**Background**

Builders of 1/8 and 1/10 scale cars and small robots want a stronger steering and joint servo that fits their existing mounts. We need a high-voltage digital RC servo of the standard size class, rated 45 kg·cm. We expect to sell 10,000 a year.

**Goals**

- 45 kg·cm (4.4 N·m) at 8.4 V in short pulls, and 1.5 N·m held continuously.
- 60° in 0.15 s or less, unloaded, at 8.4 V.
- At least 240° of controlled travel.
- Less than 1° of lost motion at the output.
- No damage from a 4.9 N·m stall with 245 N across the output spline, as a 20 mm arm gives.

**Constraints**

- Host opening: 40.5 × 20.5 mm, with a relief 10 mm wide and 3 mm deep for the lead at the output end.
- Mounting: four 4.5 mm holes on 48.5 × 10 mm, open to the ends.
- Output axis: on the long centre line, 10.2 mm from the middle of the opening.
- Arm interface: 25-tooth spline, 5.9 mm across, with an M3 screw.
- Height over everything: 51 mm at most. Mass: 105 g at most.
- Supply of 6.0 to 8.4 V and a 500 to 2,500 µs pulse, through a three-contact JR plug.
- Splashed water, dust and grit; air up to 40 °C.
- Works cost: 40 US dollars or less.
- We are a small servo maker with our own assembly and test benches. Suppliers within reach offer casting, moulding, sintering, cold forming, machining, gear cutting, presswork, welding, heat treatment, plating, electronics assembly and catalogue parts.

---

**What a stall asks for**

The name plate asks for 4.4 N·m, but the load that sizes the metal is the 4.9 N·m stall with 245 N across the spline. The host fixes the width at about 20 mm and the output axis at 10.2 mm from the middle. That leaves the motor the other end of the case.

A brushless motor would last longer, but it needs six power transistors and rotor sensing. The cost aim decides for a two-lead coreless motor on a four-transistor bridge. A 17 mm can is about what fits between walls in a 20 mm body. The 51 mm height would allow about 23 mm of motor length, and a 20 mm one is enough. It runs at 20,300 rpm and gives 27.7 mN·m at 7.3 A. I count on 26 mN·m at 6.9 A after losses in the lead and bridge.

I estimate that the greased train passes 0.74 of the torque. Then 4.4 N·m needs a ratio of at least 4.4 / (0.026 × 0.74) = 229. The speed target allows at most 20,300 / 66.7 = 304. I choose 257.4, which gives 0.026 × 257.4 × 0.74, or about 4.9 N·m, and 60° in 0.127 s.

**Four meshes on three lines**

Three stages would save a gear, but each would need about 6.4:1. A 10-tooth last pinion then wants a 64-tooth wheel. Inside the 17.8 mm gear room that means a module near 0.26, and root stress roughly doubles against module 0.5. Four stages it is: 8:52, 15:45, 9:36 and 10:33, with modules of 0.3, 0.3, 0.4 and 0.5. The first three share 9.0 mm centres and the last has 11.0 mm, so four meshes need only three shaft lines.

The last mesh is the tight one. The output gear is 17.45 mm over its tips, which leaves 0.175 mm to the wall. At its 8.44 mm working radius, 4.9 N·m makes 580 N along the pitch circle and 632 N normal to the tooth. Over 5 mm of face and a relative radius of 0.78 mm, the Hertz pressure would be about 2,450 MPa. A hardened case stands about 2,400 MPa statically. The mesh before it would come out about as high on 2.8 mm, so stalls would mark these teeth. There is no room for larger gears, but the height does allow wider ones. The output gear is 6 mm wide, which gives 2,450 × √(5/6) = 2,240 MPa, and the third wheel likewise 3.4 mm, at the price of 1.6 mm of height, longer top screws and about 4 g. That is at the pitch point. Nearer the pinion's root, where one pair still bears alone, the relative radius is 0.63 mm and the pressure 2,240 × √(0.78 / 0.63) = 2,490 MPa, over the limit even if the teeth bear evenly. Both meshes need wider faces still, for which 3.5 mm of height is left, and must be inspected after test stalls. All four meshes are case-hardened 16MnCr5. The motor pinion and first wheel see only 26 / 1.2 = 22 N at the tooth, and 42CrMo4 as sold would save the hardening. But on 1 mm of face that is still about 1,500 MPa at stall, 1,800 MPa at the worst point, and that steel stands only about 1,200 MPa statically. The wear of the hardened pair has to be tested. Each wheel is pressed onto its pinion while soft, laser welded and hardened with it.

A hardened motor pinion could crack in a press fit on its 1 mm shaft, so its bore is honed after hardening to slide on, and retaining compound holds it. Over the 2.1 mm that bear, a stall shears the compound with 27.7 / (0.5 × π × 1 × 2.1) = 8.4 MPa. A strong grade stands about 25 MPa, though less when the motor is hot, so the test stalls must include a hot motor.

Loose gears on fixed pins are the usual cheap arrangement. On a 3 mm pin, the last pinion would have (4.29 − 3) / 2 = 0.65 mm of rim under teeth 1.1 mm high. I cut the second and third pinions on their own shafts instead, and let these turn in a bronze bush at each end. The first pinion keeps a running bore; it turns on the third shaft's lower journal, where the torque is small.

The third shaft is the one to check. Its lower bush takes about 390 N, 3.9 mm below the pinion's shoulder. On a 2.99 mm journal that is 390 × 3.9 / 2.62 = 580 MPa in bending, or about 1,000 MPa at the 0.3 mm fillet. The hardened case yields only above about 1,500 MPa, so it carries a stall; fatigue must still be worked out.

The second gear stands over the motor pinion, where its lower bush would have to be. Hanging it from the roof alone would let it tilt. So a hollow tower rises from the deck with the bush in its top, and the second wheel is shaped like a hat to stand over it. A 1.6 mm high window in the tower lets the first wheel reach the motor pinion.

**Carrying the arm**

The output turns in two ball bearings 17.7 mm apart, one each side of its gear. The arm's pull acts 6.5 mm above the upper one. In the worst direction that bearing sees 245 × 24.2 / 17.7 + 632 × 8.3 / 17.7 = 631 N, and the lower one 90 + 336 = 426 N. A 6 × 15 × 5 bearing is rated 670 N statically and a 5 × 13 × 4 one 430 N. Both hold, with almost nothing spare.

The ears belong to the top case, so the larger bearing load reaches the host without crossing a seam. Two spigots locate the top case. One socket is round and the other is 0.1 mm longer than wide, so the distance between them needn't be exact.

**A case that is also the radiator**

Holding 1.5 N·m takes 1.5 / 257.4 = 5.8 mN·m at the motor, or 1.54 A. In 1.15 Ω that is 2.7 W cold, and about 3.8 W with the winding at its limit of 125 °C. The case has about 0.0067 m² of surface. At 12 W/m²K, from 85 °C to 40 °C air, it sheds 3.6 W. A plastic case would keep this heat in. Zinc die castings would add about 50 g to some 35 g of aluminium and break the mass limit.

Aluminium die casting is the serious rival at 10,000 a year. But the output gear reaches 5.1 mm into the top case, where 1° of draft takes 0.09 mm of the 0.175 mm beside it, and the scatter of a casting would have to fit in the rest. The room and every seat would be machined anyway. I mill all three pieces from 6061-T6 and anodise them. Apart from the tower's window, which needs a T-slot cutter, each piece is open toward the cutter, with rounded inside corners, and the seats that must line up are cut in one set-up.

The output gear is cold headed so that its large head doesn't start as bar turned to chips, and its spline is rolled. The other gears are small enough to turn from bar and hob.

**Keeping water out, and knowing the angle**

The lower seam has a 0.5 mm O-ring cord in a 0.4 mm gap round a lip. The upper seam is flat and gets flange sealant. Each case screw and the output shaft has its own O-ring. The shaft seal needs a gland above the bearing that would break through the top face, so a 1.2 mm boss covers it.

A hollow potentiometer with a 330° track sits under the deck on a D-shaft of the output gear, and the controller uses 270° of it. The board lies beside the motor. Its bridge faces down onto a silicone pad that passes heat to the cover. The three-wire lead leaves through a rubber grommet. The potentiometer's wires end in a small plug, and the motor's two leads are soldered once the board is in. No wire crosses the moving joint.

**Building and opening it**

The lower bushes, the dowel and the lower bearing go into the middle case, then the motor with its pinion already on. The upper bushes and bearing go into the top case. The first gear slides sideways under the tower. The output, second and third gears drop in from above, and the top case closes them in. I turn the servo over for the potentiometer, board, seal and cover. The board can be reached with four screws; a motor change means taking the train out.

**Check against the brief**

I won't release the servo until the last two meshes are widened and test stalls have left them and the first mesh sound.

- Short pull: to be tested; 4.9 N·m calculated at 8.4 V, if the train passes 0.74 of the torque as I estimate. At 6 V it falls to about 3.5 N·m, or 36 kg·cm.
- Holding 1.5 N·m: not shown, and to be tested; up to 3.8 W hot against 3.6 W. The winding's temperature must be worked out with the gear friction, which helps to hold; if it stays too hot, the motor must change. Lifting the same load makes about 5 W, so that can only be part-time. The controller must limit current and winding heat.
- Speed: to be tested; 0.127 s calculated from the motor's no-load speed, which leaves 15% of the speed for friction and starting.
- Travel: provided for, 270°. There is no hard stop. If the output is forced off the track, the controller must drive it back, and after a cold start it can't know which way, so it must not drive then.
- Lost motion: to be tested; I estimate 0.5°.
- Stall without damage: missed by calculation; about 2,490 MPa at the last two meshes and 1,800 MPa at the first, against 2,400 MPa. The last two must be widened and then tested, and their teeth must bear evenly. The wear of the first mesh and the bond of the motor pinion are still to be tested too. The bearings stay within their static ratings by only 1 to 6%.
- Opening, mounting, axis and arm interface: met. The body is 40 × 20 mm for 40.5 × 20.5 mm, and the grommet stands 0.6 mm out of its end, within the lead's relief. The open 4.5 mm holes lie on 48.5 × 10 mm and the axis at 10.2 mm; the 25-tooth spline is 5.9 mm across, with an M3 thread.
- Height: met, 47.5 mm of 51 mm.
- Mass: to be weighed. I aimed at 80 g, and the pieces add up to about 96 g by estimate, of 105 g allowed.
- Supply, pulse and plug: provided for; the controller's program is still to be written and tested.
- Splash, dust and 40 °C air: to be tested.
- Cost: not costed; quotes must show 40 dollars or less before release. The brushed motor and the bronze bushes of the two inner gear shafts serve it; hardening the first mesh takes a little back.

design.py (build123d, millimetres) builds the pieces and their assembly, and ends with product, the parts list, where each made piece names the folder of its shop programs. Its other words: bodies: what moves as one, the first standing still; joins: how the copies of a body hold; joints: a tree, each at 0 in the pose drawn; couples: gears, screws, belts and cables; cables: drawn only; order: each copy with the way it comes from, and how far; show: about six seconds of the product at work; yearly: how many are made in a year; spec: the ratings, loads, sizes and flows of such a product; drives: what moves each axis; tools: tool points with their payload; tolerances: datums, sizes and fits that matter, by piece. Part 1 of 2:

FILE: design.py
"""High-voltage digital servo, 45 kg cm, standard size: milled case, coreless motor, four spur stages, potentiometer feedback."""

import math

from build123d import *


# Case, outside
LENGTH, WIDTH, CORNER_R = 40, 20, 1.2
COVER_H, MIDDLE_H, TOP_H = 7.7, 19.8, 14.8
SEAM = COVER_H + MIDDLE_H  # the upper one
EAR_SPAN, EAR_T, EAR_R = 54.5, 3, 2
MOUNT_X, MOUNT_Y, MOUNT_D, MOUNT_SLOT = 48.5, 10, 4.5, 2.6  # standard-size servo mounting pattern
BOSS_D, BOSS_H, BOSS_CHAMFER = 13, 1.2, 0.4
TOP_CHAMFER, FOOT_CHAMFER = 0.7, 0.3
EDGE_BREAK, SLOT_BLEND = 0.1, 0.2  # along the seams and round the ears, and at the mouths of their slots
NOTCH, NOTCH_DEPTH, NOTCH_R, NOTCH_BLEND = 4.6, 1.9, 2.1, 0.8  # corner pockets for the screw heads
LABEL_X, LABEL_L, LABEL_W, LABEL_R, LABEL_DEPTH = -5.8, 11.6, 15.6, 0.8, 0.4

# Case screws, ISO 4762 M2; the seats clear a knurled head of 3.98
SCREW_X, SCREW_Y = 35.5, 15.5
SCREW_D, SCREW_PITCH, SCREW_CLEAR = 2, 0.4, 2.2
HEAD_D, HEAD_H, HEAD_R, SOCKET_AF, SOCKET_DEPTH, TIP_CHAMFER = 3.8, 2, 0.45, 1.5, 1.1, 0.2
KNURLS, KNURL_H, KNURL_DEPTH, KNURL_R = 22, 1.4, 0.05, 0.45
SEAT_D, SEAT_DEPTH = 4.2, 0.3
TOP_SCREW_L, BOTTOM_SCREW_L, TAP_DEPTH, TAP_DRILL_DEPTH = 18, 10, 5.8, 7
SCREW_SEAL_CORD, SCREW_GLAND_D, SCREW_GLAND_DEPTH = 0.5, 3.15, 0.4

# Walls and lower seam: each outline is the case's own with cut corners, set in by its size
CUT_CORNER, BLEND_R = 5.8, 4.7
WALL, LIP_PLAY, LIP_H, BAY_INSET = 0.9, 0.1, 1.2, 1.6
SEAL_CORD, REBATE_INSET, REBATE_H, REBATE_LEAD_IN = 0.5, 0.6, 0.65, 0.15
LEAD_IN = 0.3
DECK_T, FLOOR_T = 2.5, 0.8

# Gear room, sunk into the middle case; two spigots round opposite screws locate the top case
ROOM_L, ROOM_W, ROOM_SUNK = 38.2, 17.8, 3.9
DECK = SEAM - ROOM_SUNK  # heights in the gear room count from here
SPIGOT_D, SPIGOT_H, SPIGOT_PLAY = 3, 1.2, 0.02
SPIGOT_SLOT = 0.1  # the socket at the output end is so much longer than wide
WELL_L = 35.2  # of the wells in roof and floor, which keep clear of the corner pockets
ROOF_T, RIB_W, ROOF_WELL_END, ROOF_WELL_R = 1.2, 6.6, 2.4, 2.2

# Gear train from the motor on: module, pinion teeth, wheel teeth, pinion shift and wheel shift of each mesh
MESH_1, MESH_2, MESH_3, MESH_4 = (0.3, 8, 52, 0.45, -0.45), (0.3, 15, 45, 0.75, -0.75), (0.4, 9, 36, 0.5, -0.5), (0.5, 10, 33, 0.54, 0)
PRESSURE_ANGLE, TOPPING, BACKLASH = 20, 0.05, 0.01  # the tips are turned down by this share of a module; each tooth is thinned by the backlash
OUTPUT_X = 10.2
CENTRE_X = OUTPUT_X - 11  # with its shift the last mesh works at 23.3 degrees
MOTOR_X = CENTRE_X - MESH_1[0] * (MESH_1[1] + MESH_1[2]) / 2
GEAR_GAP, END_FLOAT, PRESS = 0.25, 0.15, 0.02
FIRST_W, SECOND_W, THIRD_W, OUTPUT_W = 1, 1.3, 3.4, 6  # face widths
FIRST_STUB_D, SECOND_STUB_D, THIRD_STUB_D = 4.9, 4, 5.4  # pinion teeth turned down to key the wheels
STAR_PLAY, PINION_PROUD = 0.1, 0.1  # between a star hole and the roots of its pinion, and of a pinion's end over its wheel
FIRST_HUB_D, FIRST_HUB_H = 4.1, 0.3  # the first pinion's plain end, which keeps its teeth under the output gear's
HAT_D, HAT_BORE, CROWN_T = 9.2, 7.6, 1.5
MOTOR_PINION_L, MOTOR_PINION_PLAY, MOTOR_PINION_BAND = 2.4, 0.002, 0.005  # its bore is honed within this band after hardening, to slide on an h6 shaft

# The second and third pinions are cut on their shafts, which turn in bronze bushes; the first gear turns on the third's lower journal
CENTRE_BORE, SHORT_BORE, JOURNAL_PLAY, JOURNAL_FILLET = 3, 2, 0.01, 0.3  # H7 on f6
HAT_JOURNAL_PLAY = 0.02  # the second pinion's lower journal stands inside the hat: it is turned to size and takes no case
BUSH_D, BUSH_L, LONG_BUSH_L, BUSH_PROUD, BUSH_PRESS = 5, 2.3, 3.5, 0.2, 0.04  # the pressing mandrel sizes the bore again
BUSH_DEPTH = BUSH_L - BUSH_PROUD
JOURNAL_L, LONG_JOURNAL_L = BUSH_L - PINION_PROUD, LONG_BUSH_L - PINION_PROUD

# Heights above the deck
FIRST_Z = BUSH_PROUD
SECOND_Z = FIRST_Z + FIRST_W + GEAR_GAP
OUTPUT_Z = SECOND_Z + SECOND_W + GEAR_GAP  # the third pinion begins here too
THIRD_Z = OUTPUT_Z + OUTPUT_W + GEAR_GAP
PINION_TOP = THIRD_Z + THIRD_W + PINION_PROUD
CEILING = PINION_TOP + END_FLOAT
HAT_H = THIRD_Z - GEAR_GAP - SECOND_Z
SECOND_PINION_Z = SECOND_Z + HAT_H - CROWN_T - PINION_PROUD
TOWER_H = SECOND_PINION_Z - BUSH_PROUD
MOTOR_PINION_Z = FIRST_Z + FIRST_W + GEAR_GAP + LEAD_IN - MOTOR_PINION_L
FIRST_PINION_L, SECOND_PINION_L, THIRD_PINION_L = OUTPUT_Z - FIRST_Z, PINION_TOP - SECOND_PINION_Z, PINION_TOP - OUTPUT_Z
THIRD_JOURNAL_L = FIRST_PINION_L + JOURNAL_L

# Tower over the motor pinion, with the window for the first wheel
TOWER_D, WINDOW_H, WINDOW_REACH = 7, 1.6, 8.2

# Output bearings, 696 in the roof and 695 in the deck: bore, outside, width, outside of the inner ring
UPPER_BEARING, LOWER_BEARING = (6, 15, 5, 8.9), (5, 13, 4, 7.6)
RING_CHAMFER, UNIT_PLAY = 0.2, 0.03  # of the bearings' rings, and between the parts of a bought unit
SEAT_PRESS, RING_PLAY = 0.01, 0.01  # the outer rings are pressed into N7 seats, the inner rings slide on g6 journals
UPPER_SEAT_D, LOWER_SEAT_D = UPPER_BEARING[1] - SEAT_PRESS, LOWER_BEARING[1] - SEAT_PRESS
UPPER_JOURNAL_D, LOWER_JOURNAL_D = UPPER_BEARING[0] - RING_PLAY, LOWER_BEARING[0] - RING_PLAY
RELIEF_D, RELIEF_H, SEAT_FLOOR_T, OUTLET_D = 10.5, 0.2, 1.2, 6.2  # the seats' floors touch the outer rings only
LOWER_SEAT_DEPTH = LOWER_BEARING[2] + LEAD_IN
BAY_ROOF_T = LOWER_SEAT_DEPTH + SEAT_FLOOR_T
SHAFT_SEAL_CORD, SHAFT_GLAND_D, SHAFT_GLAND_H = 0.8, 7.35, 1.1

# Output: 25-tooth servo spline with an M3 thread
SPLINE_D, SPLINE_L, SPLINE_TEETH, SPLINE_CHAMFER = 5.9, 4, 25, 0.4
SPLINE_ROOT_D, SPLINE_LAND = 5.35, 0.14
ARM_SCREW_D, ARM_SCREW_PITCH, ARM_THREAD_L, ARM_DRILL_L, ARM_COUNTERSINK = 3, 0.5, 6, 10, 3.4
TRAVEL = 135
# Its shaft, with heights from the gear's underside
COLLAR_D, SHOULDER_D = 7, 5.8
WEB_HOLES, WEB_HOLE_D, WEB_CIRCLE_D = 7, 2.5, 9.7  # they lighten the gear
NECK_D, NECK_L, NECK_RAMP = 5.3, 0.5, 0.45  # run-out of the spline, and the ramp that leads the seal and the bearing on
D_SHAFT_D, D_SHAFT_FLAT = 4, 3.5  # the standard D-shaft of hollow potentiometers
OUTPUT_TOP = ROOM_SUNK + TOP_H + BOSS_H + SPLINE_L - OUTPUT_Z
SPLINE_Z, COLLAR_TOP = OUTPUT_TOP - SPLINE_L, CEILING - END_FLOAT - OUTPUT_Z
SHOULDER_Z, JOURNAL_END = -OUTPUT_Z - LEAD_IN, -OUTPUT_Z - LOWER_SEAT_DEPTH - RELIEF_H

# Motor, potentiometer and their M1.6 screws
MOTOR_D, MOTOR_L, MOTOR_SHAFT_D, MOTOR_POCKET_D, MOTOR_SCREW_Y = 17, 20, 1, 17.1, 12
CAN_T, FACE_T, CAP_D, CAP_T, CUP_T, AIR_GAP = 0.9, 3, 15, 2.5, 0.7, 0.25
PILOT_D, PILOT_H, PILOT_PLAY = 4, 1, 0.02
DOWEL_X, DOWEL_D, DOWEL_L, DOWEL_HOLE = -5.7, 2, 4, 2.1  # from the motor's axis; it lets the motor in one way round only
MOTOR_LEAD_ANGLE = 30
BAY_START, THROAT_W = 0, 10
POT_L, POT_W, POT_H, POT_R, POT_EAR_T, POT_EAR_W = 11, 9, 3.5, 1, 1.5, 3.2
POT_SCREW_X, POT_SCREW_Y, POT_THREAD_L = -5, 12.6, 3  # off the axis, so that it fits one way round only
POT_PILOT_D, POT_PILOT_H, POT_ROTOR_D = 7, 0.8, 5.8
POT_LUG_X, POT_LUG_PITCH, POT_LUG_L, POT_LUG_W, POT_LUG_T = 4, 2.5, 1.5, 1, 0.3
OUTPUT_END = -OUTPUT_Z - BAY_ROOF_T - POT_H + LEAD_IN
SMALL_D, SMALL_PITCH, SMALL_L, SMALL_CLEAR, SMALL_HEAD_D, SMALL_HEAD_H = 1.6, 0.35, 4, 1.8, 3.2, 1.3
SMALL_HEAD_R, CROSS_L, CROSS_W, CROSS_DEPTH = 0.6, 1.6, 0.4, 0.8
SMALL_SEAT_D, SMALL_SEAT_DEPTH = 3.5, 0.5

# Board, beside the motor: screwed to two posts, its far end held between the cover's ledge and the grommet
BOARD_Z, BOARD_T, BOARD_INSET, BOARD_START, BOARD_R, MOTOR_GAP = 3.3, 1, 1.4, -4, 0.8, 0.25
POST_X, POST_Y, POST_D, POST_THREAD_L, POST_DRILL_L = -1.8, 13.4, 3.2, 3.8, 4.8
LEAD_PAD_X, LEAD_PAD_PITCH, LEAD_HOLE = 14.8, 2.2, 1
MOTOR_PAD_X, MOTOR_PAD_Y = 4.8, 10.6
PAD_X, PAD_L, PAD_W, PAD_T, PAD_R = 4.8, 7, 7, 2.5, 1
INSULATOR_T, INSULATOR_PLAY = 0.1, 0.2

# The potentiometer's keyed plug and its socket, JST SH with three poles
SH_X, SH_Y, SH_PITCH = 9.4, -6.4, 1
SH_L, SH_W, SH_H, SH_MATED_H = 5, 2.9, 4.25, 6.3
SH_NOSE_L, SH_NOSE_W, SH_NOSE_H, SH_KEY = 4, 1.8, 3, 0.5

# Lead
WIRE_D = 1.3
MOTOR_WIRE_D, POT_WIRE_D = 1, 0.6
# The middle line of the potentiometer's wires, which loop round the capacitor so that the board can be plugged outside the case
POT_LOOP = [(13.6, 3.6, 9.4), (9.5, 6.3, 9.2), (4.6, 5.8, 11), (1.6, 2.4, 13.6), (1.6, -2.2, 14), (5.6, -5.6, 13.6)]
GROMMET_W, GROMMET_FLANGE, GROMMET_T, NOSE_L, WIRE_Z = 5.6, 1, 1.4, 0.6, 5.4
GROMMET_SQUEEZE, GRIP_D, GRIP_WEB = 0.3, 1.1, 0.5  # over its notch on each side, and under the wires
GROMMET_Z = BOARD_Z + BOARD_T
PLUG_L, PLUG_W, PLUG_T, PLUG_PITCH = 14, 7.9, 2.6, 2.54  # JR servo plug
PLUG_BEVEL, CRIMP_W, CRIMP_L, CONTACT_W, CONTACT_L = 0.6, 1.6, 3, 0.9, 6
LATCH_L, LATCH_W, LATCH_DEPTH = 3, 1.3, 0.4
PLUG_X, PLUG_Y, PLUG_HEADING = 58, -20, -80
LEAD_RUN = [(25.5, 0, 6.3, 10), (29.5, 0, 8.9, 25), (34, 0, 10.7, 40), (41, -1.2, 10.7, 60), (46.5, -2.7, 8.6, 80), (51.5, -5, 5.4, 80), (55.5, -11, 2.4, 45)]


def polar(radius, angle):
    return radius * math.cos(math.radians(angle)), radius * math.sin(math.radians(angle))


def level(z):
    return Plane.XY.offset(z)


def facing_down(x, z):
    return Plane((x, 0, z), x_dir=(1, 0, 0), z_dir=(0, 0, -1))


def bore_seat(diameter, depth):
    """A flat-bottomed bore with a lead-in, as a body to cut with: mouth at the origin, toward -Z."""
    with BuildPart() as bore:
        with BuildSketch(Plane.XZ):
            Polygon((0, 0), (0, -depth), (diameter / 2, -depth), (diameter / 2, -LEAD_IN), (diameter / 2 + LEAD_IN, 0), align=None)
        revolve()
    return bore.part


def pinion_of(mesh):
    """Module, teeth and shift."""
    return mesh[0], mesh[1], mesh[3]


def wheel_of(mesh):
    return mesh[0], mesh[2], mesh[4]


def tip_d(module, teeth, shift):
    return module * (teeth + 2 + 2 * shift - 2 * TOPPING)


def root_d(module, teeth, shift):
    return module * (teeth - 2.5 + 2 * shift)


def gear_outline(module, teeth, shift, tip=None, root=None):
    """Involute teeth with round roots, the first one on +X."""
    tip_r, root_r = (tip or tip_d(module, teeth, shift)) / 2, (root or root_d(module, teeth, shift)) / 2
    alpha, pitch_r, step = math.radians(PRESSURE_ANGLE), module * teeth / 2, 360 / teeth
    base_r = pitch_r * math.cos(alpha)
    thickness = module * (math.pi / 2 + 2 * shift * math.tan(alpha)) - BACKLASH

    def half_angle(radius):
        roll = math.acos(min(base_r / radius, 1))
        return math.degrees(thickness / (2 * pitch_r) + math.tan(alpha) - alpha - math.tan(roll) + roll)

    foot_r = root_r + 0.3 * module
    radii = [foot_r + (tip_r - foot_r) * k / 4 for k in range(5)]
    rising, falling = [polar(r, -half_angle(r)) for r in radii], [polar(r, half_angle(r)) for r in reversed(radii)]
    with BuildLine() as tooth:
        Spline(rising)
        ThreePointArc(rising[-1], (tip_r, 0), falling[0])
        Spline(falling)
        ThreePointArc(falling[-1], polar(root_r, step / 2), polar(foot_r, step - half_angle(foot_r)))
    with BuildSketch() as sketch:
        make_face([edge.rotate(Axis.Z, k * step) for k in range(teeth) for edge in tooth.edges()])
    return sketch.sketch


def star_hole(mesh, stub_d):
    """The broached hole that grips the stub teeth of this mesh's pinion."""
    return gear_outline(*pinion_of(mesh), tip=stub_d - PRESS, root=root_d(*pinion_of(mesh)) + STAR_PLAY)


def star_mouth(mesh, stub_d):
    """The countersink that leads a stub into its star hole, as a body to cut with: mouth at the origin, toward -Z."""
    inner = root_d(*pinion_of(mesh)) / 2
    with BuildPart() as mouth:
        Cone(inner, stub_d / 2 + STAR_PLAY / 2, stub_d / 2 + STAR_PLAY / 2 - inner, align=(Align.CENTER, Align.CENTER, Align.MAX))
    return mouth.part


def spline_outline():
    """V-shaped serrations with a land on each crest and in each root."""
    step, land = 360 / SPLINE_TEETH, math.degrees(SPLINE_LAND / SPLINE_D)
    tooth = ((SPLINE_D, -land), (SPLINE_D, land), (SPLINE_ROOT_D, step / 2 - land), (SPLINE_ROOT_D, step / 2 + land))
    with BuildSketch() as sketch:
        Polygon(*[polar(d / 2, k * step + angle) for k in range(SPLINE_TEETH) for d, angle in tooth], align=None)
    return sketch.sketch


def room(inset):
    """The outline of a lip, rebate or cavity: it passes inside the corner screws."""
    x, y, cut = LENGTH / 2 - inset, WIDTH / 2 - inset, CUT_CORNER - inset * (2 - math.sqrt(2))
    with BuildSketch() as sketch:
        Polygon((x, cut - y), (x, y - cut), (x - cut, y), (cut - x, y), (-x, y - cut), (-x, cut - y), (cut - x, -y), (x - cut, -y), align=None)
        fillet(sketch.vertices(), BLEND_R - inset)
    return sketch.sketch


def body_outline():
    with BuildSketch() as sketch:
        RectangleRounded(LENGTH, WIDTH, CORNER_R)
    return sketch.sketch


def notched_outline(blend=0):
    """The case's outline less the four pockets for the screw heads."""
    with BuildSketch() as sketch:
        Rectangle(LENGTH, WIDTH)
        with GridLocations(LENGTH, WIDTH, 2, 2):
            RectangleRounded(2 * NOTCH, 2 * NOTCH, NOTCH_R, mode=Mode.SUBTRACT)
        if blend:
            fillet([v for v in sketch.vertices() if abs(v.X) > LENGTH / 2 - 0.01 or abs(v.Y) > WIDTH / 2 - 0.01], blend)
    return sketch.sketch


def ear_outline():
    with BuildSketch() as sketch:
        RectangleRounded(EAR_SPAN, WIDTH, EAR_R)
        with GridLocations(MOUNT_X, MOUNT_Y, 2, 2):
            Circle(MOUNT_D / 2, mode=Mode.SUBTRACT)
        with GridLocations(EAR_SPAN, MOUNT_Y, 2, 2):
            Rectangle(EAR_SPAN - MOUNT_X, MOUNT_SLOT, mode=Mode.SUBTRACT)
        fillet([v for v in sketch.vertices() if abs(v.X) > EAR_SPAN / 2 - 0.01 and abs(v.Y) < MOUNT_Y / 2 + MOUNT_SLOT / 2 + 0.01], SLOT_BLEND)
    return sketch.sketch


def label_outline():
    with BuildSketch() as sketch:
        with Locations((LABEL_X, 0)):
            RectangleRounded(LABEL_L, LABEL_W, LABEL_R)
    return sketch.sketch


def bay_outline():
    """The curved motor pocket, open to the bay for the board's parts and the potentiometer."""
    bay = room(BAY_INSET)
    with BuildSketch() as sketch:
        add(bay)
        with Locations((BAY_START, 0)):
            RectangleRounded(LENGTH, WIDTH - 2 * BAY_INSET, BLEND_R - BAY_INSET, align=(Align.MIN, Align.CENTER), mode=Mode.INTERSECT)
        with Locations((MOTOR_X, 0)):
            Circle(MOTOR_POCKET_D / 2)
            Rectangle(MOTOR_D, THROAT_W, align=(Align.MIN, Align.CENTER))
    return sketch.sketch


def oval(length):
    """The outline of the gear room, or of a well."""
    with BuildSketch() as sketch:
        SlotOverall(length, ROOM_W)
    return sketch.sketch


def slotted_socket(x, y):
    """It points at the opposite spigot, so it only keeps the top case from turning about that one."""
    with BuildSketch() as sketch:
        with Locations((x, y)):
            SlotCenterToCenter(SPIGOT_SLOT, SPIGOT_D, rotation=math.degrees(math.atan2(y, x)))
    return sketch.sketch


def roof_well_outline():
    """It leaves a rib for the two bushes, which runs on into the wall round the bearing."""
    well = oval(WELL_L)
    with BuildSketch() as sketch:
        add(well)
        with Locations((ROOF_WELL_END, 0)):
            Rectangle(LENGTH, WIDTH, align=(Align.MIN, Align.CENTER), mode=Mode.SUBTRACT)
        SlotCenterPoint((OUTPUT_X, 0), (MOTOR_X, 0), RIB_W, mode=Mode.SUBTRACT)
        fillet(sketch.vertices().group_by(Axis.X)[-1], ROOF_WELL_R)
    return sketch.sketch


def board_outline():
    outline = room(BOARD_INSET)
    with BuildSketch() as sketch:
        add(outline)
        with Locations((BOARD_START, 0)):
            Rectangle(LENGTH, WIDTH, align=(Align.MAX, Align.CENTER), mode=Mode.SUBTRACT)
        with Locations((MOTOR_X, 0)):
            Circle(MOTOR_D / 2 + MOTOR_GAP, mode=Mode.SUBTRACT)
        fillet(sketch.vertices().group_by(Axis.X)[0], BOARD_R)
    return sketch.sketch


def d_outline(shrink=0):
    with BuildSketch() as sketch:
        Circle((D_SHAFT_D - shrink) / 2)
        with Locations((D_SHAFT_FLAT - (D_SHAFT_D + shrink) / 2, 0)):
            Rectangle(D_SHAFT_D, D_SHAFT_D, align=(Align.MIN, Align.CENTER), mode=Mode.SUBTRACT)
    return sketch.sketch


def grip_outline():
    """The grommet's hole: a lobe for each wire of the ribbon."""
    with BuildSketch() as sketch:
        Rectangle(2 * WIRE_D, GRIP_WEB)
        with GridLocations(WIRE_D, 0, 3, 1):
            Circle(GRIP_D / 2)
    return sketch.sketch


CORNERS = [(sx * SCREW_X / 2, sy * SCREW_Y / 2) for sx in (-1, 1) for sy in (-1, 1)]
SPIGOTS = [CORNERS[0], CORNERS[3]]
MOTOR_SCREWS, POT_SCREWS, POSTS, MOTOR_PADS = ([(x, side * pitch / 2) for side in (-1, 1)] for x, pitch in (
    (MOTOR_X, MOTOR_SCREW_Y), (OUTPUT_X + POT_SCREW_X, POT_SCREW_Y), (POST_X, POST_Y), (MOTOR_PAD_X, MOTOR_PAD_Y)))
LEAD_PADS = [(LEAD_PAD_X, k * LEAD_PAD_PITCH) for k in (-1, 0, 1)]  # ground, supply, pulse


def make_top_case():
    """Origin on its seam face."""
    ceiling = CEILING - ROOM_SUNK
    with BuildPart() as case:
        extrude(ear_outline(), EAR_T)
        chamfer(case.edges().group_by(Axis.Z)[0] + case.edges().group_by(Axis.Z)[-1], EDGE_BREAK)
        with BuildSketch(level(EAR_T / 2)):
            add(body_outline())
        extrude(amount=TOP_H - NOTCH_DEPTH - EAR_T / 2)
        with BuildSketch(level(TOP_H - NOTCH_DEPTH)):
            add(notched_outline())
        extrude(amount=NOTCH_DEPTH)
        chamfer(case.edges().group_by(Axis.Z)[-1], TOP_CHAMFER)
        with BuildSketch(level(TOP_H)):
            add(label_outline())
        extrude(amount=-LABEL_DEPTH, mode=Mode.SUBTRACT)
        with BuildSketch(level(TOP_H)), Locations((OUTPUT_X, 0)):
            Circle(BOSS_D / 2)
        extrude(amount=BOSS_H)
        chamfer(case.edges().group_by(Axis.Z)[-1], BOSS_CHAMFER)
        # Gear room and the well in its roof
        extrude(oval(ROOM_L), ceiling, mode=Mode.SUBTRACT)
        extrude(roof_well_outline(), TOP_H - ROOF_T, mode=Mode.SUBTRACT)
        # Bearing seat with its relief, shaft seal gland, bush seats and the sockets for the spigots
        with Locations(facing_down(OUTPUT_X, ceiling)):
            add(bore_seat(UPPER_SEAT_D, UPPER_BEARING[2]), mode=Mode.SUBTRACT)
        for diameter, depth in ((RELIEF_D, RELIEF_H), (SHAFT_GLAND_D, SHAFT_GLAND_H)):
            with BuildSketch(level(ceiling + UPPER_BEARING[2])), Locations((OUTPUT_X, 0)):
                Circle(diameter / 2)
            extrude(amount=depth, mode=Mode.SUBTRACT)
        with Locations((OUTPUT_X, 0, TOP_H)):
            Hole(OUTLET_D / 2)
        for x, depth in ((CENTRE_X, LONG_BUSH_L), (MOTOR_X, BUSH_L)):
            with Locations(facing_down(x, ceiling)):
                add(bore_seat(BUSH_D, depth), mode=Mode.SUBTRACT)
        with BuildSketch():
            with Locations(SPIGOTS[0]):
                Circle(SPIGOT_D / 2)
            add(slotted_socket(*SPIGOTS[1]))
        extrude(amount=SPIGOT_H + LEAD_IN, mode=Mode.SUBTRACT)
        # Screw holes with a seat for the head and a gland for its seal
        with Locations(level(TOP_H - NOTCH_DEPTH)), GridLocations(SCREW_X, SCREW_Y, 2, 2):
            CounterBoreHole(SCREW_CLEAR / 2, SEAT_D / 2, SEAT_DEPTH)
            CounterBoreHole(SCREW_CLEAR / 2, SCREW_GLAND_D / 2, SEAT_DEPTH + SCREW_GLAND_DEPTH)
    return case.part


def make_middle_case():
    """Origin on the deck."""
    lower_seam, post_end = COVER_H - DECK, BOARD_Z + BOARD_T - DECK
    with BuildPart() as case:
        with BuildSketch(level(lower_seam)):
            add(body_outline())
        extrude(amount=MIDDLE_H)
        chamfer(case.edges().group_by(Axis.Z)[0] + case.edges().group_by(Axis.Z)[-1], EDGE_BREAK)
        # Gear room, and the spigots that locate the top case
        extrude(oval(ROOM_L), ROOM_SUNK, mode=Mode.SUBTRACT)
        with BuildSketch(level(ROOM_SUNK)), Locations(*SPIGOTS):
            Circle((SPIGOT_D - SPIGOT_PLAY) / 2)
        extrude(amount=SPIGOT_H)
        chamfer(case.edges().group_by(Axis.Z)[-1], LEAD_IN)
        # Lip that guides the cover and carries its seal, bay, motor pocket and the posts for the board
        with BuildSketch(level(lower_seam)):
            add(room(WALL + LIP_PLAY))
        extrude(amount=-LIP_H)
        chamfer(case.edges().group_by(Axis.Z)[0], LEAD_IN)
        with BuildSketch(level(-BAY_ROOF_T)):
            add(bay_outline())
        extrude(amount=-MIDDLE_H, mode=Mode.SUBTRACT)
        with BuildSketch(level(-DECK_T)), Locations((MOTOR_X, 0)):
            Circle(MOTOR_POCKET_D / 2)
        extrude(amount=-MIDDLE_H, mode=Mode.SUBTRACT)
        with BuildSketch(level(post_end)), Locations(*POSTS):
            Circle(POST_D / 2)
        extrude(amount=lower_seam - post_end)
        with Locations(facing_down(0, post_end)), Locations(*POSTS):
            Hole(SMALL_D / 2, POST_THREAD_L)
            Hole((SMALL_D - SMALL_PITCH) / 2, POST_DRILL_L)
        # Tower over the motor pinion: one bore centres the motor and takes the bush; the window lets the first wheel in
        with BuildSketch(), Locations((MOTOR_X, 0)):
            Circle(TOWER_D / 2)
        extrude(amount=TOWER_H)
        with BuildSketch(), Locations((CENTRE_X - WINDOW_REACH, 0)):
            Rectangle(TOWER_D, TOWER_D, align=(Align.MIN, Align.CENTER))
        extrude(amount=WINDOW_H, mode=Mode.SUBTRACT)
        with Locations((CENTRE_X, 0, 0), (MOTOR_X, 0, TOWER_H)):
            add(bore_seat(BUSH_D, BUSH_DEPTH), mode=Mode.SUBTRACT)
        with Locations((MOTOR_X, 0, TOWER_H)):
            Hole(PILOT_D / 2)
        # Dowel and screws of the motor
        with Locations((MOTOR_X + DOWEL_X, 0)):
            Hole(DOWEL_D / 2, DECK_T)
        with Locations(*MOTOR_SCREWS):
            Hole(SMALL_SEAT_D / 2, SMALL_SEAT_DEPTH)
            Hole(SMALL_CLEAR / 2, DECK_T)
        # Seat of the lower bearing; under it the pilot and the threads for the potentiometer
        with Locations((OUTPUT_X, 0)):
            add(bore_seat(LOWER_SEAT_D, LOWER_SEAT_DEPTH), mode=Mode.SUBTRACT)
            Hole(RELIEF_D / 2, LOWER_SEAT_DEPTH + RELIEF_H)
            Hole(POT_PILOT_D / 2, BAY_ROOF_T)
        with Locations(*POT_SCREWS):
            Hole(SMALL_CLEAR / 2, BAY_ROOF_T - POT_THREAD_L)
            Hole(SMALL_D / 2, BAY_ROOF_T)
        # M2 threads in both seam faces
        with Locations(level(ROOM_SUNK), level(lower_seam)), GridLocations(SCREW_X, SCREW_Y, 2, 2):
            Hole(SCREW_D / 2, TAP_DEPTH)
            Hole((SCREW_D - SCREW_PITCH) / 2, TAP_DRILL_DEPTH)
    return case.part


def make_bottom_cover():
    """Origin on its underside."""
    with BuildPart() as cover:
        extrude(notched_outline(NOTCH_BLEND), NOTCH_DEPTH)
        chamfer(cover.edges().group_by(Axis.Z)[0], FOOT_CHAMFER)
        with BuildSketch(level(NOTCH_DEPTH)):
            add(body_outline())
        extrude(amount=COVER_H - NOTCH_DEPTH)
        chamfer(cover.edges().group_by(Axis.Z)[-1], EDGE_BREAK)
        # Seal rebate, cavity down to the board's ledge, and the well under it
        for outline, floor in ((room(REBATE_INSET), COVER_H - REBATE_H), (room(WALL), BOARD_Z), (oval(WELL_L), FLOOR_T)):
            with BuildSketch(level(floor)):
                add(outline)
            extrude(amount=COVER_H, mode=Mode.SUBTRACT)
        chamfer(cover.faces().sort_by(Axis.Z)[-1].inner_wires()[0].edges(), REBATE_LEAD_IN)
        # Notch for the grommet
        with BuildSketch(level(GROMMET_Z)), Locations((LENGTH / 2, 0)):
            Rectangle(4 * WALL, GROMMET_W)
        extrude(amount=COVER_H, mode=Mode.SUBTRACT)
        with Locations(facing_down(0, NOTCH_DEPTH)), GridLocations(SCREW_X, SCREW_Y, 2, 2):
            CounterBoreHole(SCREW_CLEAR / 2, SEAT_D / 2, SEAT_DEPTH)
            CounterBoreHole(SCREW_CLEAR / 2, SCREW_GLAND_D / 2, SEAT_DEPTH + SCREW_GLAND_DEPTH)
    return cover.part


def make_output_gear():
    """Gear, shaft and spline in one piece; origin on the gear's underside."""
    neck_z = SPLINE_Z - NECK_L
    with BuildPart() as gear:
        with BuildSketch(Plane.XZ):
            Polygon((0, SPLINE_Z), (SPLINE_D / 2 + SPLINE_L - SPLINE_CHAMFER, SPLINE_Z), (SPLINE_D / 2 - SPLINE_CHAMFER, OUTPUT_TOP), (0, OUTPUT_TOP), align=None)
        revolve()
        extrude(spline_outline(), OUTPUT_TOP, mode=Mode.INTERSECT)
        # Gear, and the shaft with its two journals and their shoulders
        extrude(gear_outline(*wheel_of(MESH_4)), OUTPUT_W)
        with BuildSketch(Plane.XZ):
            Polygon((0, SPLINE_Z), (0, JOURNAL_END), (LOWER_JOURNAL_D / 2 - LEAD_IN, JOURNAL_END), (LOWER_JOURNAL_D / 2, JOURNAL_END + LEAD_IN), (LOWER_JOURNAL_D / 2, SHOULDER_Z),
                    (SHOULDER_D / 2, SHOULDER_Z), (SHOULDER_D / 2, 0), (COLLAR_D / 2, 0), (COLLAR_D / 2, COLLAR_TOP), (UPPER_JOURNAL_D / 2, COLLAR_TOP),
                    (UPPER_JOURNAL_D / 2, neck_z - NECK_RAMP), (NECK_D / 2, neck_z), (NECK_D / 2, SPLINE_Z), align=None)
        revolve()
        with PolarLocations(WEB_CIRCLE_D / 2, WEB_HOLES):
            Hole(WEB_HOLE_D / 2)
        # D-shaft for the potentiometer
        with BuildSketch(level(JOURNAL_END)):
            add(d_outline())
        extrude(amount=OUTPUT_END - JOURNAL_END)
        chamfer(gear.edges().group_by(Axis.Z)[0], LEAD_IN)
        with Locations((0, 0, OUTPUT_TOP)):
            CounterSinkHole(ARM_SCREW_D / 2, ARM_COUNTERSINK / 2, ARM_THREAD_L, 90)
            Hole((ARM_SCREW_D - ARM_SCREW_PITCH) / 2, ARM_DRILL_L)
    return gear.part


def stub_teeth(mesh, length, stub_d, stub_l, stub_up=False):
    """A pinion's teeth, turned down at one end, where the wheel sits"""
    end, inward = (length, -1) if stub_up else (0, 1)
    with BuildPart() as pinion:
        extrude(gear_outline(*pinion_of(mesh)), length)
        with BuildSketch(Plane.XZ):
            Polygon((stub_d / 2 - LEAD_IN, end), (stub_d / 2, end + inward * LEAD_IN), (stub_d / 2, end + inward * stub_l),
                    (stub_d, end + inward * stub_l), (stub_d, end), align=None)
        revolve(mode=Mode.SUBTRACT)
    return pinion.part


def journal(bore, length, play=JOURNAL_PLAY):
    """A shaft end for that bore, filleted into a shoulder at the origin, toward +Z"""
    radius = (bore - play) / 2
    with BuildPart() as end:
        with BuildSketch(Plane.XZ):
            with BuildLine():
                Polyline((radius + JOURNAL_FILLET, 0), (0, 0), (0, length), (radius - LEAD_IN, length), (radius, length - LEAD_IN), (radius, JOURNAL_FILLET))
                TangentArc((radius, JOURNAL_FILLET), (radius + JOURNAL_FILLET, 0), tangent=(0, -1))
            make_face()
        revolve()
    return end.part


def make_first_pinion():
    with BuildPart() as pinion:
        add(stub_teeth(MESH_2, FIRST_PINION_L - FIRST_HUB_H, FIRST_STUB_D, FIRST_W))
        Cylinder(FIRST_HUB_D / 2, FIRST_PINION_L, align=(Align.CENTER, Align.CENTER, Align.MIN))
        with Locations((0, 0, FIRST_PINION_L)):
            add(bore_seat(CENTRE_BORE, FIRST_PINION_L), mode=Mode.SUBTRACT)
    return pinion.part


def make_second_pinion():
    with BuildPart() as pinion:
        add(stub_teeth(MESH_3, SECOND_PINION_L, SECOND_STUB_D, CROWN_T + PINION_PROUD))
        for shoulder, play in ((facing_down(0, 0), HAT_JOURNAL_PLAY), (level(SECOND_PINION_L), JOURNAL_PLAY)):
            with Locations(shoulder):
                add(journal(SHORT_BORE, JOURNAL_L, play))
    return pinion.part


def make_third_pinion():
    with BuildPart() as pinion:
        add(stub_teeth(MESH_4, THIRD_PINION_L, THIRD_STUB_D, THIRD_W + PINION_PROUD, stub_up=True))
        for shoulder, length in ((facing_down(0, 0), THIRD_JOURNAL_L), (level(THIRD_PINION_L), LONG_JOURNAL_L)):
            with Locations(shoulder):
                add(journal(CENTRE_BORE, length))
    return pinion.part


def make_motor_pinion():
    """Slid on until it is flush with the shaft's end, and held with retaining compound; its tips are chamfered to find the tower's bore"""
    tip_r = tip_d(*pinion_of(MESH_1)) / 2
    with BuildPart() as pinion:
        extrude(gear_outline(*pinion_of(MESH_1)), MOTOR_PINION_L)
        with BuildSketch(Plane.XZ), Locations((tip_r, MOTOR_PINION_L)):
            Rectangle(LEAD_IN * math.sqrt(2), 4 * LEAD_IN, rotation=45)
        revolve(mode=Mode.SUBTRACT)
        Hole((MOTOR_SHAFT_D + MOTOR_PINION_PLAY) / 2)
    return pinion.part


def make_first_wheel():
    with BuildPart() as wheel:
        extrude(gear_outline(*wheel_of(MESH_1)), FIRST_W)
        extrude(star_hole(MESH_2, FIRST_STUB_D), FIRST_W, mode=Mode.SUBTRACT)
        with Locations(level(FIRST_W)):
            add(star_mouth(MESH_2, FIRST_STUB_D), mode=Mode.SUBTRACT)
    return wheel.part


def make_second_wheel():
    with BuildPart() as wheel:  # shaped like a hat, to stand over the tower
        extrude(gear_outline(*wheel_of(MESH_2)), SECOND_W)
        Cylinder(HAT_D / 2, HAT_H, align=(Align.CENTER, Align.CENTER, Align.MIN))
        chamfer(wheel.edges().group_by(Axis.Z)[-1], LEAD_IN)
        Hole(HAT_BORE / 2, HAT_H - CROWN_T)
        extrude(star_hole(MESH_3, SECOND_STUB_D), HAT_H, mode=Mode.SUBTRACT)
        with Locations(level(HAT_H)):
            add(star_mouth(MESH_3, SECOND_STUB_D), mode=Mode.SUBTRACT)
    return wheel.part


def make_third_wheel():
    with BuildPart() as wheel:
        extrude(gear_outline(*wheel_of(MESH_3)), THIRD_W)
        extrude(star_hole(MESH_4, THIRD_STUB_D), THIRD_W, mode=Mode.SUBTRACT)
        with Locations(facing_down(0, 0)):
            add(star_mouth(MESH_4, THIRD_STUB_D), mode=Mode.SUBTRACT)
    return wheel.part


def shaft_bush(bore, length):
    with BuildPart() as bush:
        Cylinder((BUSH_D + BUSH_PRESS) / 2, length, align=(Align.CENTER, Align.CENTER, Align.MIN))
        Hole(bore / 2)
        chamfer(bush.edges().filter_by(GeomType.CIRCLE), LEAD_IN)
    return bush.part


def make_centre_bush():
    return shaft_bush(CENTRE_BORE, BUSH_L)


def make_long_bush():
    return shaft_bush(CENTRE_BORE, LONG_BUSH_L)


def make_short_bush():
    return shaft_bush(SHORT_BORE, BUSH_L)


def make_dowel():
    with BuildPart() as dowel:
        Cylinder(DOWEL_D / 2, DOWEL_L, align=(Align.CENTER, Align.CENTER, Align.MIN))
        chamfer(dowel.edges().filter_by(GeomType.CIRCLE), TIP_CHAMFER)
    return dowel.part


def make_grommet():
    """Squeezed into the cover's notch, it steps under the seam seal and the lip, grips the lead and bears on the board's end.
    Drawn free, with its origin on the notch's floor at the outer wall"""
    height, flange_w = COVER_H - GROMMET_Z, GROMMET_W + 2 * GROMMET_FLANGE
    with BuildPart() as grommet:
        with BuildSketch(Plane.YZ), Locations((0, height / 2)):
            RectangleRounded(flange_w, height + 2 * GROMMET_FLANGE, GROMMET_FLANGE)
        extrude(amount=NOSE_L)
        fillet(grommet.edges().group_by(Axis.X)[-1], NOSE_L / 2)
        with BuildSketch(level(-GROMMET_SQUEEZE)):
            Rectangle(WALL + GROMMET_T, GROMMET_W + 2 * GROMMET_SQUEEZE, align=(Align.MAX, Align.CENTER))
        extrude(amount=height + 2 * GROMMET_SQUEEZE)
        with BuildSketch(level(-GROMMET_SQUEEZE)), Locations((-WALL, 0)):
            Rectangle(GROMMET_T, flange_w, align=(Align.MAX, Align.CENTER))
        extrude(amount=height)
        for inset, step in ((REBATE_INSET, height - REBATE_H), (WALL, height - LIP_H + GROMMET_SQUEEZE)):
            with BuildSketch(level(step)), Locations((-inset, 0)):
                Rectangle(WALL + GROMMET_T, flange_w, align=(Align.MAX, Align.CENTER))
            extrude(amount=height, mode=Mode.SUBTRACT)
        with BuildSketch(Plane.YZ), Locations((0, WIRE_Z - GROMMET_Z)):
            add(grip_outline())
        extrude(amount=WALL + GROMMET_T, both=True, mode=Mode.SUBTRACT)
    return grommet.part


def make_board():
    with BuildPart() as board:
        extrude(board_outline(), BOARD_T)
        for places, diameter in ((POSTS, SMALL_CLEAR), (LEAD_PADS, LEAD_HOLE)):
            with Locations(*places):
                Hole(diameter / 2)
    return board.part


def make_thermal_pad():
    with BuildPart() as pad:  # drawn at its free thickness; the bridge's transistors sink into it
        with BuildSketch():
            RectangleRounded(PAD_L, PAD_W, PAD_R)
        extrude(amount=PAD_T)
    return pad.part


def make_insulator():
    with BuildPart() as sheet:  # with a window for the thermal pad
        with BuildSketch():
            RectangleRounded(WELL_L - 2 * INSULATOR_PLAY, ROOM_W - 2 * INSULATOR_PLAY, ROOM_W / 2 - 2 * INSULATOR_PLAY)
            with Locations((PAD_X, 0)):
                RectangleRounded(PAD_L + 2 * INSULATOR_PLAY, PAD_W + 2 * INSULATOR_PLAY, PAD_R, mode=Mode.SUBTRACT)
        extrude(amount=INSULATOR_T)
    return sheet.part


def make_motor_stator():
    """Can, end cap and the magnet inside the winding. The cap is open over the shaft's end.
    Origin on the front face"""
    cup_inside = MOTOR_D / 2 - CAN_T - CUP_T - 2 * AIR_GAP
    with BuildPart() as stator:
        Cylinder(MOTOR_D / 2, MOTOR_L - CAP_T, align=(Align.CENTER, Align.CENTER, Align.MAX))
        chamfer(stator.edges().group_by(Axis.Z)[-1], 2 * LEAD_IN)
        Cylinder(CAP_D / 2, MOTOR_L, align=(Align.CENTER, Align.CENTER, Align.MAX))
        Cylinder((PILOT_D - PILOT_PLAY) / 2, PILOT_H, align=(Align.CENTER, Align.CENTER, Align.MIN))
        chamfer(stator.edges().group_by(Axis.Z)[-1], LEAD_IN)
        with BuildSketch(Plane.XZ):
            bore, floor = (MOTOR_SHAFT_D + UNIT_PLAY) / 2, CAP_T + CAN_T - MOTOR_L
            magnet_end = floor + CUP_T + 2 * AIR_GAP
            Polygon((0, PILOT_H), (0, -MOTOR_L), (bore, -MOTOR_L), (bore, floor), (MOTOR_D / 2 - CAN_T, floor), (MOTOR_D / 2 - CAN_T, -FACE_T),
                    (cup_inside, -FACE_T), (cup_inside, magnet_end), (bore, magnet_end), (bore, PILOT_H), align=None)
        revolve(mode=Mode.SUBTRACT)
        with GridLocations(0, MOTOR_SCREW_Y, 1, 2):
            Hole(SMALL_D / 2, FACE_T - AIR_GAP)
        with Locations((DOWEL_X, 0)):
            CounterSinkHole(DOWEL_HOLE / 2, DOWEL_HOLE / 2 + LEAD_IN, DOWEL_L - DECK_T + LEAD_IN, 90)
    return stator.part


def make_motor_rotor():
    """Shaft and winding cup"""
    cup_r, cup_z = MOTOR_D / 2 - CAN_T - AIR_GAP, CAP_T + CAN_T - MOTOR_L + AIR_GAP
    with BuildPart() as rotor:
        with BuildSketch(level(cup_z)):
            Circle(cup_r)
        extrude(amount=-FACE_T - AIR_GAP - cup_z)
        with BuildSketch(level(cup_z + CUP_T)):
            Circle(cup_r - CUP_T)
        extrude(amount=MOTOR_L, mode=Mode.SUBTRACT)
        with BuildSketch(level(2 * AIR_GAP - MOTOR_L)):
            Circle(MOTOR_SHAFT_D / 2)
        extrude(amount=MOTOR_L - 2 * AIR_GAP + DECK_T + MOTOR_PINION_Z + MOTOR_PINION_L)
        chamfer(rotor.edges().group_by(Axis.Z)[-1], LEAD_IN)
    return rotor.part


def make_pot_body():
    """Origin on its mounting face"""
    with BuildPart() as pot:
        with BuildSketch():
            RectangleRounded(POT_L, POT_W, POT_R)
        extrude(amount=-POT_H)
        with BuildSketch(), Locations((POT_SCREW_X, 0)):
            SlotCenterToCenter(POT_SCREW_Y, POT_EAR_W, rotation=90)
        extrude(amount=-POT_EAR_T)
        Cylinder((POT_PILOT_D - PILOT_PLAY) / 2, POT_PILOT_H, align=(Align.CENTER, Align.CENTER, Align.MIN))
        chamfer(pot.edges().group_by(Axis.Z)[-1], LEAD_IN)
        with BuildSketch(level(-POT_H)), Locations((POT_LUG_X, 0)), GridLocations(0, POT_LUG_PITCH, 1, 3):
            Rectangle(POT_LUG_T, POT_LUG_W)
        extrude(amount=-POT_LUG_L)
        Hole((POT_ROTOR_D + UNIT_PLAY) / 2)
        with Locations((POT_SCREW_X, 0)), GridLocations(0, POT_SCREW_Y, 1, 2):
            Hole(SMALL_CLEAR / 2)
    return pot.part


def make_pot_shaft():
    """Hollow: it is pushed onto the output's D-shaft, which it follows without play and in one position only"""
    with BuildPart() as shaft:
        Cylinder(POT_ROTOR_D / 2, POT_H, align=(Align.CENTER, Align.CENTER, Align.MAX))
        extrude(d_outline(PRESS), -POT_H, mode=Mode.SUBTRACT)
        chamfer(shaft.faces().sort_by(Axis.Z)[-1].inner_wires()[0].edges(), LEAD_IN)
    return shaft.part


def sensor_nose(shrink=0):
    """The outline of the sensor plug's nose, keyed by two cut corners."""
    with BuildSketch() as sketch:
        Rectangle(SH_NOSE_L - shrink, SH_NOSE_W - shrink)
        chamfer(sketch.vertices().group_by(Axis.Y)[0], SH_KEY)
    return sketch.sketch

def make_sensor_socket():
    with BuildPart() as socket:
        Box(SH_L, SH_W, SH_H, align=(Align.CENTER, Align.CENTER, Align.MIN))
        with BuildSketch(level(SH_H)):
            add(sensor_nose(2 * PRESS))
        extrude(amount=-SH_NOSE_H, mode=Mode.SUBTRACT)
    return socket.part


def make_sensor_plug():
    """Origin on the face that stops on the socket"""
    with BuildPart() as plug:
        Box(SH_L, SH_W, SH_MATED_H - SH_H, align=(Align.CENTER, Align.CENTER, Align.MIN))
        extrude(sensor_nose(), -SH_NOSE_H)
        chamfer(plug.edges().group_by(Axis.Z)[0], LEAD_IN)
        with Locations(level(SH_MATED_H - SH_H)), GridLocations(SH_PITCH, 0, 3, 1):
            Hole(POT_WIRE_D / 2, SH_NOSE_H)
    return plug.part


def bearing_ring(bore, outside, width):
    with BuildPart() as ring:
        Cylinder(outside / 2, width, align=(Align.CENTER, Align.CENTER, Align.MIN))
        Hole(bore / 2)
        chamfer(ring.edges().filter_by(GeomType.CIRCLE), RING_CHAMFER)
    return ring.part


def make_inner_ring(bore, outside, width, ring_d):
    return bearing_ring(bore, ring_d, width)


def make_outer_ring(bore, outside, width, ring_d):
    """With the room that the balls and their cage take."""
    return bearing_ring(ring_d + UNIT_PLAY, outside, width)


def make_o_ring(bore, cord):
    with BuildPart() as ring:  # drawn free
        Torus((bore + cord) / 2, cord / 2)
    return ring.part


def make_seam_seal():
    """An O-ring as it lies stretched round the lip"""
    path = room((REBATE_INSET + WALL + LIP_PLAY) / 2).wire()
    with BuildPart() as seal:
        with BuildSketch(Plane(path @ 0, z_dir=path % 0)):
            Circle(SEAL_CORD / 2)
        sweep(path=path)
    return seal.part


def case_screw(length, knurled):
    with BuildPart() as screw:
        Cylinder(HEAD_D / 2, HEAD_H, align=(Align.CENTER, Align.CENTER, Align.MIN))
        fillet(screw.edges().group_by(Axis.Z)[-1], HEAD_R)
        Cylinder(SCREW_D / 2, length, align=(Align.CENTER, Align.CENTER, Align.MAX))
        chamfer(screw.edges().group_by(Axis.Z)[0], TIP_CHAMFER)
        with BuildSketch(level(HEAD_H)):
            RegularPolygon(SOCKET_AF / 2, 6, major_radius=False)
        extrude(amount=-SOCKET_DEPTH, mode=Mode.SUBTRACT)
        if knurled:
            with BuildSketch(level(HEAD_H)), PolarLocations(HEAD_D / 2 - KNURL_DEPTH + KNURL_R, KNURLS):
                Circle(KNURL_R)
            extrude(amount=-KNURL_H, mode=Mode.SUBTRACT)
    return screw.part


def make_top_screw():
    return case_screw(TOP_SCREW_L, knurled=False)


def make_bottom_screw():
    return case_screw(BOTTOM_SCREW_L, knurled=True)


def make_small_screw():
    with BuildPart() as screw:
        Cylinder(SMALL_HEAD_D / 2, SMALL_HEAD_H, align=(Align.CENTER, Align.CENTER, Align.MIN))
        fillet(screw.edges().group_by(Axis.Z)[-1], SMALL_HEAD_R)
        Cylinder(SMALL_D / 2, SMALL_L, align=(Align.CENTER, Align.CENTER, Align.MAX))
        chamfer(screw.edges().group_by(Axis.Z)[0], TIP_CHAMFER)
        with BuildSketch(level(SMALL_HEAD_H)):
            Rectangle(CROSS_L, CROSS_W)
            Rectangle(CROSS_W, CROSS_L)
        extrude(amount=-CROSS_DEPTH, mode=Mode.SUBTRACT)
    return screw.part


def make_plug():
    """Three sockets along +X, keyed by two bevelled edges. Origin under its wire end"""
    with BuildPart() as plug:
        Box(PLUG_L, PLUG_W, PLUG_T, align=(Align.MIN, Align.CENTER, Align.MIN))
        chamfer(plug.edges().filter_by(Axis.X).group_by(Axis.Z)[-1], PLUG_BEVEL)
        for x, size, depth in ((0, CRIMP_W, CRIMP_L), (PLUG_L, CONTACT_W, -CONTACT_L)):
            with BuildSketch(Plane.YZ.offset(x)), Locations((0, PLUG_T / 2)), GridLocations(PLUG_PITCH, 0, 3, 1):
                Rectangle(size, size)
            extrude(amount=depth, mode=Mode.SUBTRACT)
        with BuildSketch(level(PLUG_T)), Locations((PLUG_L / 2, 0)), GridLocations(0, PLUG_PITCH, 1, 3):
            Rectangle(LATCH_L, LATCH_W)
        extrude(amount=-LATCH_DEPTH, mode=Mode.SUBTRACT)
    return plug.part


def meshed(turn, teeth, mate_teeth, toward):
    """The angle at which a gear meshes with one that stands at turn; toward is the way from that one to it."""
    return toward + 180 - (0.5 - (toward - turn) * teeth / 360) % 1 * 360 / mate_teeth


THIRD_TURN = meshed(0, MESH_4[2], MESH_4[1], 180)
SECOND_TURN = meshed(THIRD_TURN, MESH_3[2], MESH_3[1], 180)
FIRST_TURN = meshed(SECOND_TURN, MESH_2[2], MESH_2[1], 0)
MOTOR_TURN = meshed(FIRST_TURN, MESH_1[2], MESH_1[1], 180)
TOP_SEAT_Z, BOTTOM_SEAT_Z = SEAM + TOP_H - NOTCH_DEPTH - SEAT_DEPTH, NOTCH_DEPTH + SEAT_DEPTH
MOTOR_Z, POT_Z = DECK - DECK_T, DECK - BAY_ROOF_T  # where they bear


def lead_wire(k):
    """Wire k (-1 ground, 0 supply, 1 pulse) from its pad through the grommet to the plug."""
    middle = [Vector(LENGTH / 2 + NOSE_L, 0, WIRE_Z), *(Vector(*row[:3]) for row in LEAD_RUN), Vector(PLUG_X, PLUG_Y, PLUG_T / 2)]
    heading = Vector(*polar(1, PLUG_HEADING))
    through = [(Vector(*LEAD_PADS[k + 1], BOARD_Z + BOARD_T), Vector(0.8, 0, 0.6)), (Vector(LENGTH / 2 - WALL - GROMMET_T, k * WIRE_D, WIRE_Z), Vector(1, 0, 0)), (middle[0] + (0, k * WIRE_D, 0), Vector(1, 0, 0))]
    for before, here, after, row in zip(middle, middle[1:], middle[2:], LEAD_RUN):
        way = (after - before).normalized()
        across = Vector(0, 0, 1).cross(way).normalized().rotate(Axis((0, 0, 0), way), -row[3])
        through.append((here + across * k * WIRE_D, way))
    through.append((middle[-1] + Vector(0, 0, 1).cross(heading) * k * PLUG_PITCH, heading))
    return [["case", list(at), list(way)] for at, way in through]


def motor_wire(side):
    """A lead of the motor, from its cap along the board's underside to its pad."""
    x, y = polar(CAP_D / 2, side * MOTOR_LEAD_ANGLE)
    return [["case", [MOTOR_X + x, y, MOTOR_Z - MOTOR_L + CAP_T / 2], [*polar(1, side * MOTOR_LEAD_ANGLE / 2), 0]],
            ["case", [MOTOR_PAD_X, side * MOTOR_PAD_Y / 2, BOARD_Z - MOTOR_WIRE_D / 2], [1, 0, 0]]]


def pot_wire(k):
    """Wire k (-1 ground, 0 wiper, 1 supply) from the potentiometer's lug round the loop to its plug."""
    lug, plug = Vector(OUTPUT_X + POT_LUG_X, -k * POT_LUG_PITCH, POT_Z - POT_H - POT_LUG_L), Vector(SH_X + k * SH_PITCH, SH_Y, BOARD_Z + BOARD_T + SH_MATED_H)
    points = [lug, *(Vector(x, y, z + k * POT_WIRE_D) for x, y, z in POT_LOOP), plug]
    ways = [Vector(0, 0.6, -0.8), *((after - before).normalized() for before, after in zip(points, points[2:])), Vector(0, 0, -1)]
    return [["case", list(at), list(way)] for at, way in zip(points, ways)]


if __name__ == "__main__":
    short_bush, screw_seal = make_short_bush(), make_o_ring(SCREW_D, SCREW_SEAL_CORD)
    top_screw, bottom_screw, small_screw = make_top_screw(), make_bottom_screw(), make_small_screw()
    assembly = Compound(children=[
        Location((0, 0, DECK)) * make_middle_case(),  # Middle case-1
        Location((0, 0, SEAM)) * make_top_case(),  # Top case-1
        Location((0, 0, 0)) * make_bottom_cover(),  # Bottom cover-1
        Location((OUTPUT_X, 0, DECK + OUTPUT_Z)) * make_output_gear(),  # Output gear-1
        Location((CENTRE_X, 0, DECK + OUTPUT_Z), (0, 0, THIRD_TURN)) * make_third_pinion(),  # Third pinion-1
        Location((CENTRE_X, 0, DECK + THIRD_Z), (0, 0, THIRD_TURN)) * make_third_wheel(),  # Third wheel-1
        Location((MOTOR_X, 0, DECK + SECOND_PINION_Z), (0, 0, SECOND_TURN)) * make_second_pinion(),  # Second pinion-1
        Location((MOTOR_X, 0, DECK + SECOND_Z), (0, 0, SECOND_TURN)) * make_second_wheel(),  # Second wheel-1
        Location((CENTRE_X, 0, DECK + FIRST_Z), (0, 0, FIRST_TURN)) * make_first_pinion(),  # First pinion-1
        Location((CENTRE_X, 0, DECK + FIRST_Z), (0, 0, FIRST_TURN)) * make_first_wheel(),  # First wheel-1
        Location((MOTOR_X, 0, DECK + MOTOR_PINION_Z), (0, 0, MOTOR_TURN)) * make_motor_pinion(),  # Motor pinion-1
        Location((CENTRE_X, 0, DECK - BUSH_DEPTH)) * make_centre_bush(),  # Centre bush-1
        Location((CENTRE_X, 0, DECK + CEILING)) * make_long_bush(),  # Long bush-1
        *[Location((MOTOR_X, 0, DECK + z)) * short_bush for z in (TOWER_H - BUSH_DEPTH, CEILING)],  # Short bush
        Location((OUTPUT_X, 0, DECK + CEILING)) * make_inner_ring(*UPPER_BEARING),  # Upper bearing inner ring-1
        Location((OUTPUT_X, 0, DECK + CEILING)) * make_outer_ring(*UPPER_BEARING),  # Upper bearing outer ring-1
        Location((OUTPUT_X, 0, DECK - LOWER_SEAT_DEPTH)) * make_inner_ring(*LOWER_BEARING),  # Lower bearing inner ring-1
        Location((OUTPUT_X, 0, DECK - LOWER_SEAT_DEPTH)) * make_outer_ring(*LOWER_BEARING),  # Lower bearing outer ring-1
        Location((MOTOR_X, 0, MOTOR_Z)) * make_motor_stator(),  # Motor stator-1
        Location((MOTOR_X, 0, MOTOR_Z)) * make_motor_rotor(),  # Motor rotor-1
        Location((MOTOR_X + DOWEL_X, 0, DECK - DOWEL_L)) * make_dowel(),  # Motor dowel-1
        Location((OUTPUT_X, 0, POT_Z)) * make_pot_body(),  # Potentiometer body-1
        Location((OUTPUT_X, 0, POT_Z)) * make_pot_shaft(),  # Potentiometer shaft-1
        *[Location((x, y, DECK - SMALL_SEAT_DEPTH)) * small_screw for x, y in MOTOR_SCREWS],  # Small screw
        *[Location((x, y, POT_Z - POT_EAR_T), (180, 0, 0)) * small_screw for x, y in POT_SCREWS],  # Small screw
        *[Location((x, y, BOARD_Z), (180, 0, 0)) * small_screw for x, y in POSTS],  # Small screw
        Location((0, 0, BOARD_Z)) * make_board(),  # Control board-1
        Location((SH_X, SH_Y, BOARD_Z + BOARD_T)) * make_sensor_socket(),  # Sensor socket-1
        Location((SH_X, SH_Y, BOARD_Z + BOARD_T + SH_H)) * make_sensor_plug(),  # Sensor plug-1
        Location((PAD_X, 0, FLOOR_T)) * make_thermal_pad(),  # Thermal pad-1
        Location((0, 0, FLOOR_T)) * make_insulator(),  # Insulator-1
        Location((LENGTH / 2, 0, GROMMET_Z)) * make_grommet(),  # Grommet-1
        Location((PLUG_X, PLUG_Y, 0), (0, 0, PLUG_HEADING)) * make_plug(),  # Plug-1
        Location((0, 0, COVER_H - REBATE_H / 2)) * make_seam_seal(),  # Seam seal-1
        Location((OUTPUT_X, 0, DECK + CEILING + UPPER_BEARING[2] + SHAFT_GLAND_H - SHAFT_SEAL_CORD / 2)) * make_o_ring(UPPER_BEARING[0], SHAFT_SEAL_CORD),  # Shaft seal-1
        *[Location((x, y, z)) * screw_seal for z in (BOTTOM_SEAT_Z + SCREW_GLAND_DEPTH / 2, TOP_SEAT_Z - SCREW_GLAND_DEPTH / 2) for x, y in CORNERS],  # Screw seal
        *[Location((x, y, TOP_SEAT_Z)) * top_screw for x, y in CORNERS],  # Top screw
        *[Location((x, y, BOTTOM_SEAT_Z), (180, 0, 0)) * bottom_screw for x, y in CORNERS],  # Bottom screw
    ])


def copies(name, first, last):
    return [f"{name}-{n}" for n in range(first, last + 1)]


def made(name, material, finish):
    return {name: {"folder": name.lower().replace(" ", "_"), "material": material, "finish": finish}}


def screw_thread(length):
    return [{"male": True, "d": SCREW_D, "pitch": SCREW_PITCH, "from": [0, 0, 0], "to": [0, 0, -length]}]


UP, DOWN = [0, 0, 1], [0, 0, -1]
ALUMINIUM, BLACK = "aluminium 6061-T6", "#2e2d30 anodised aluminium"
GEAR_STEEL = "case-hardening steel 16MnCr5"
MOTOR = "coreless DC motor 1720 with two leads, 8.4 V, 20300 rpm, 27.7 mN m and 7.3 A at stall"
POT = "hollow-shaft servo potentiometer 5 kohm, linear, 330 deg track, no end stops, with a three-wire lead"
UPPER, LOWER = "ball bearing NSK 696ZZ 6x15x5, static rating 670 N", "ball bearing NSK 695ZZ 5x13x4, static rating 430 N"
LOWER_BUSHES, UPPER_BUSHES = ["Centre bush-1", "Short bush-1"], ["Long bush-1", "Short bush-2"]
RATIO_4, RATIO_3, RATIO_2, RATIO_1 = (-mesh[2] / mesh[1] for mesh in (MESH_4, MESH_3, MESH_2, MESH_1))  # 257.4 : 1 in all

product = {
    "name": "High-voltage digital servo, 45 kg cm",
    "yearly": 10000,
    "pieces": {
        **made("Top case", ALUMINIUM, BLACK),
        **made("Middle case", ALUMINIUM, BLACK),
        **made("Bottom cover", ALUMINIUM, BLACK),
        **made("Output gear", GEAR_STEEL, "nickel"),
        **made("Third pinion", GEAR_STEEL, "steel"),
        **made("Third wheel", GEAR_STEEL, "steel"),
        **made("Second pinion", GEAR_STEEL, "steel"),
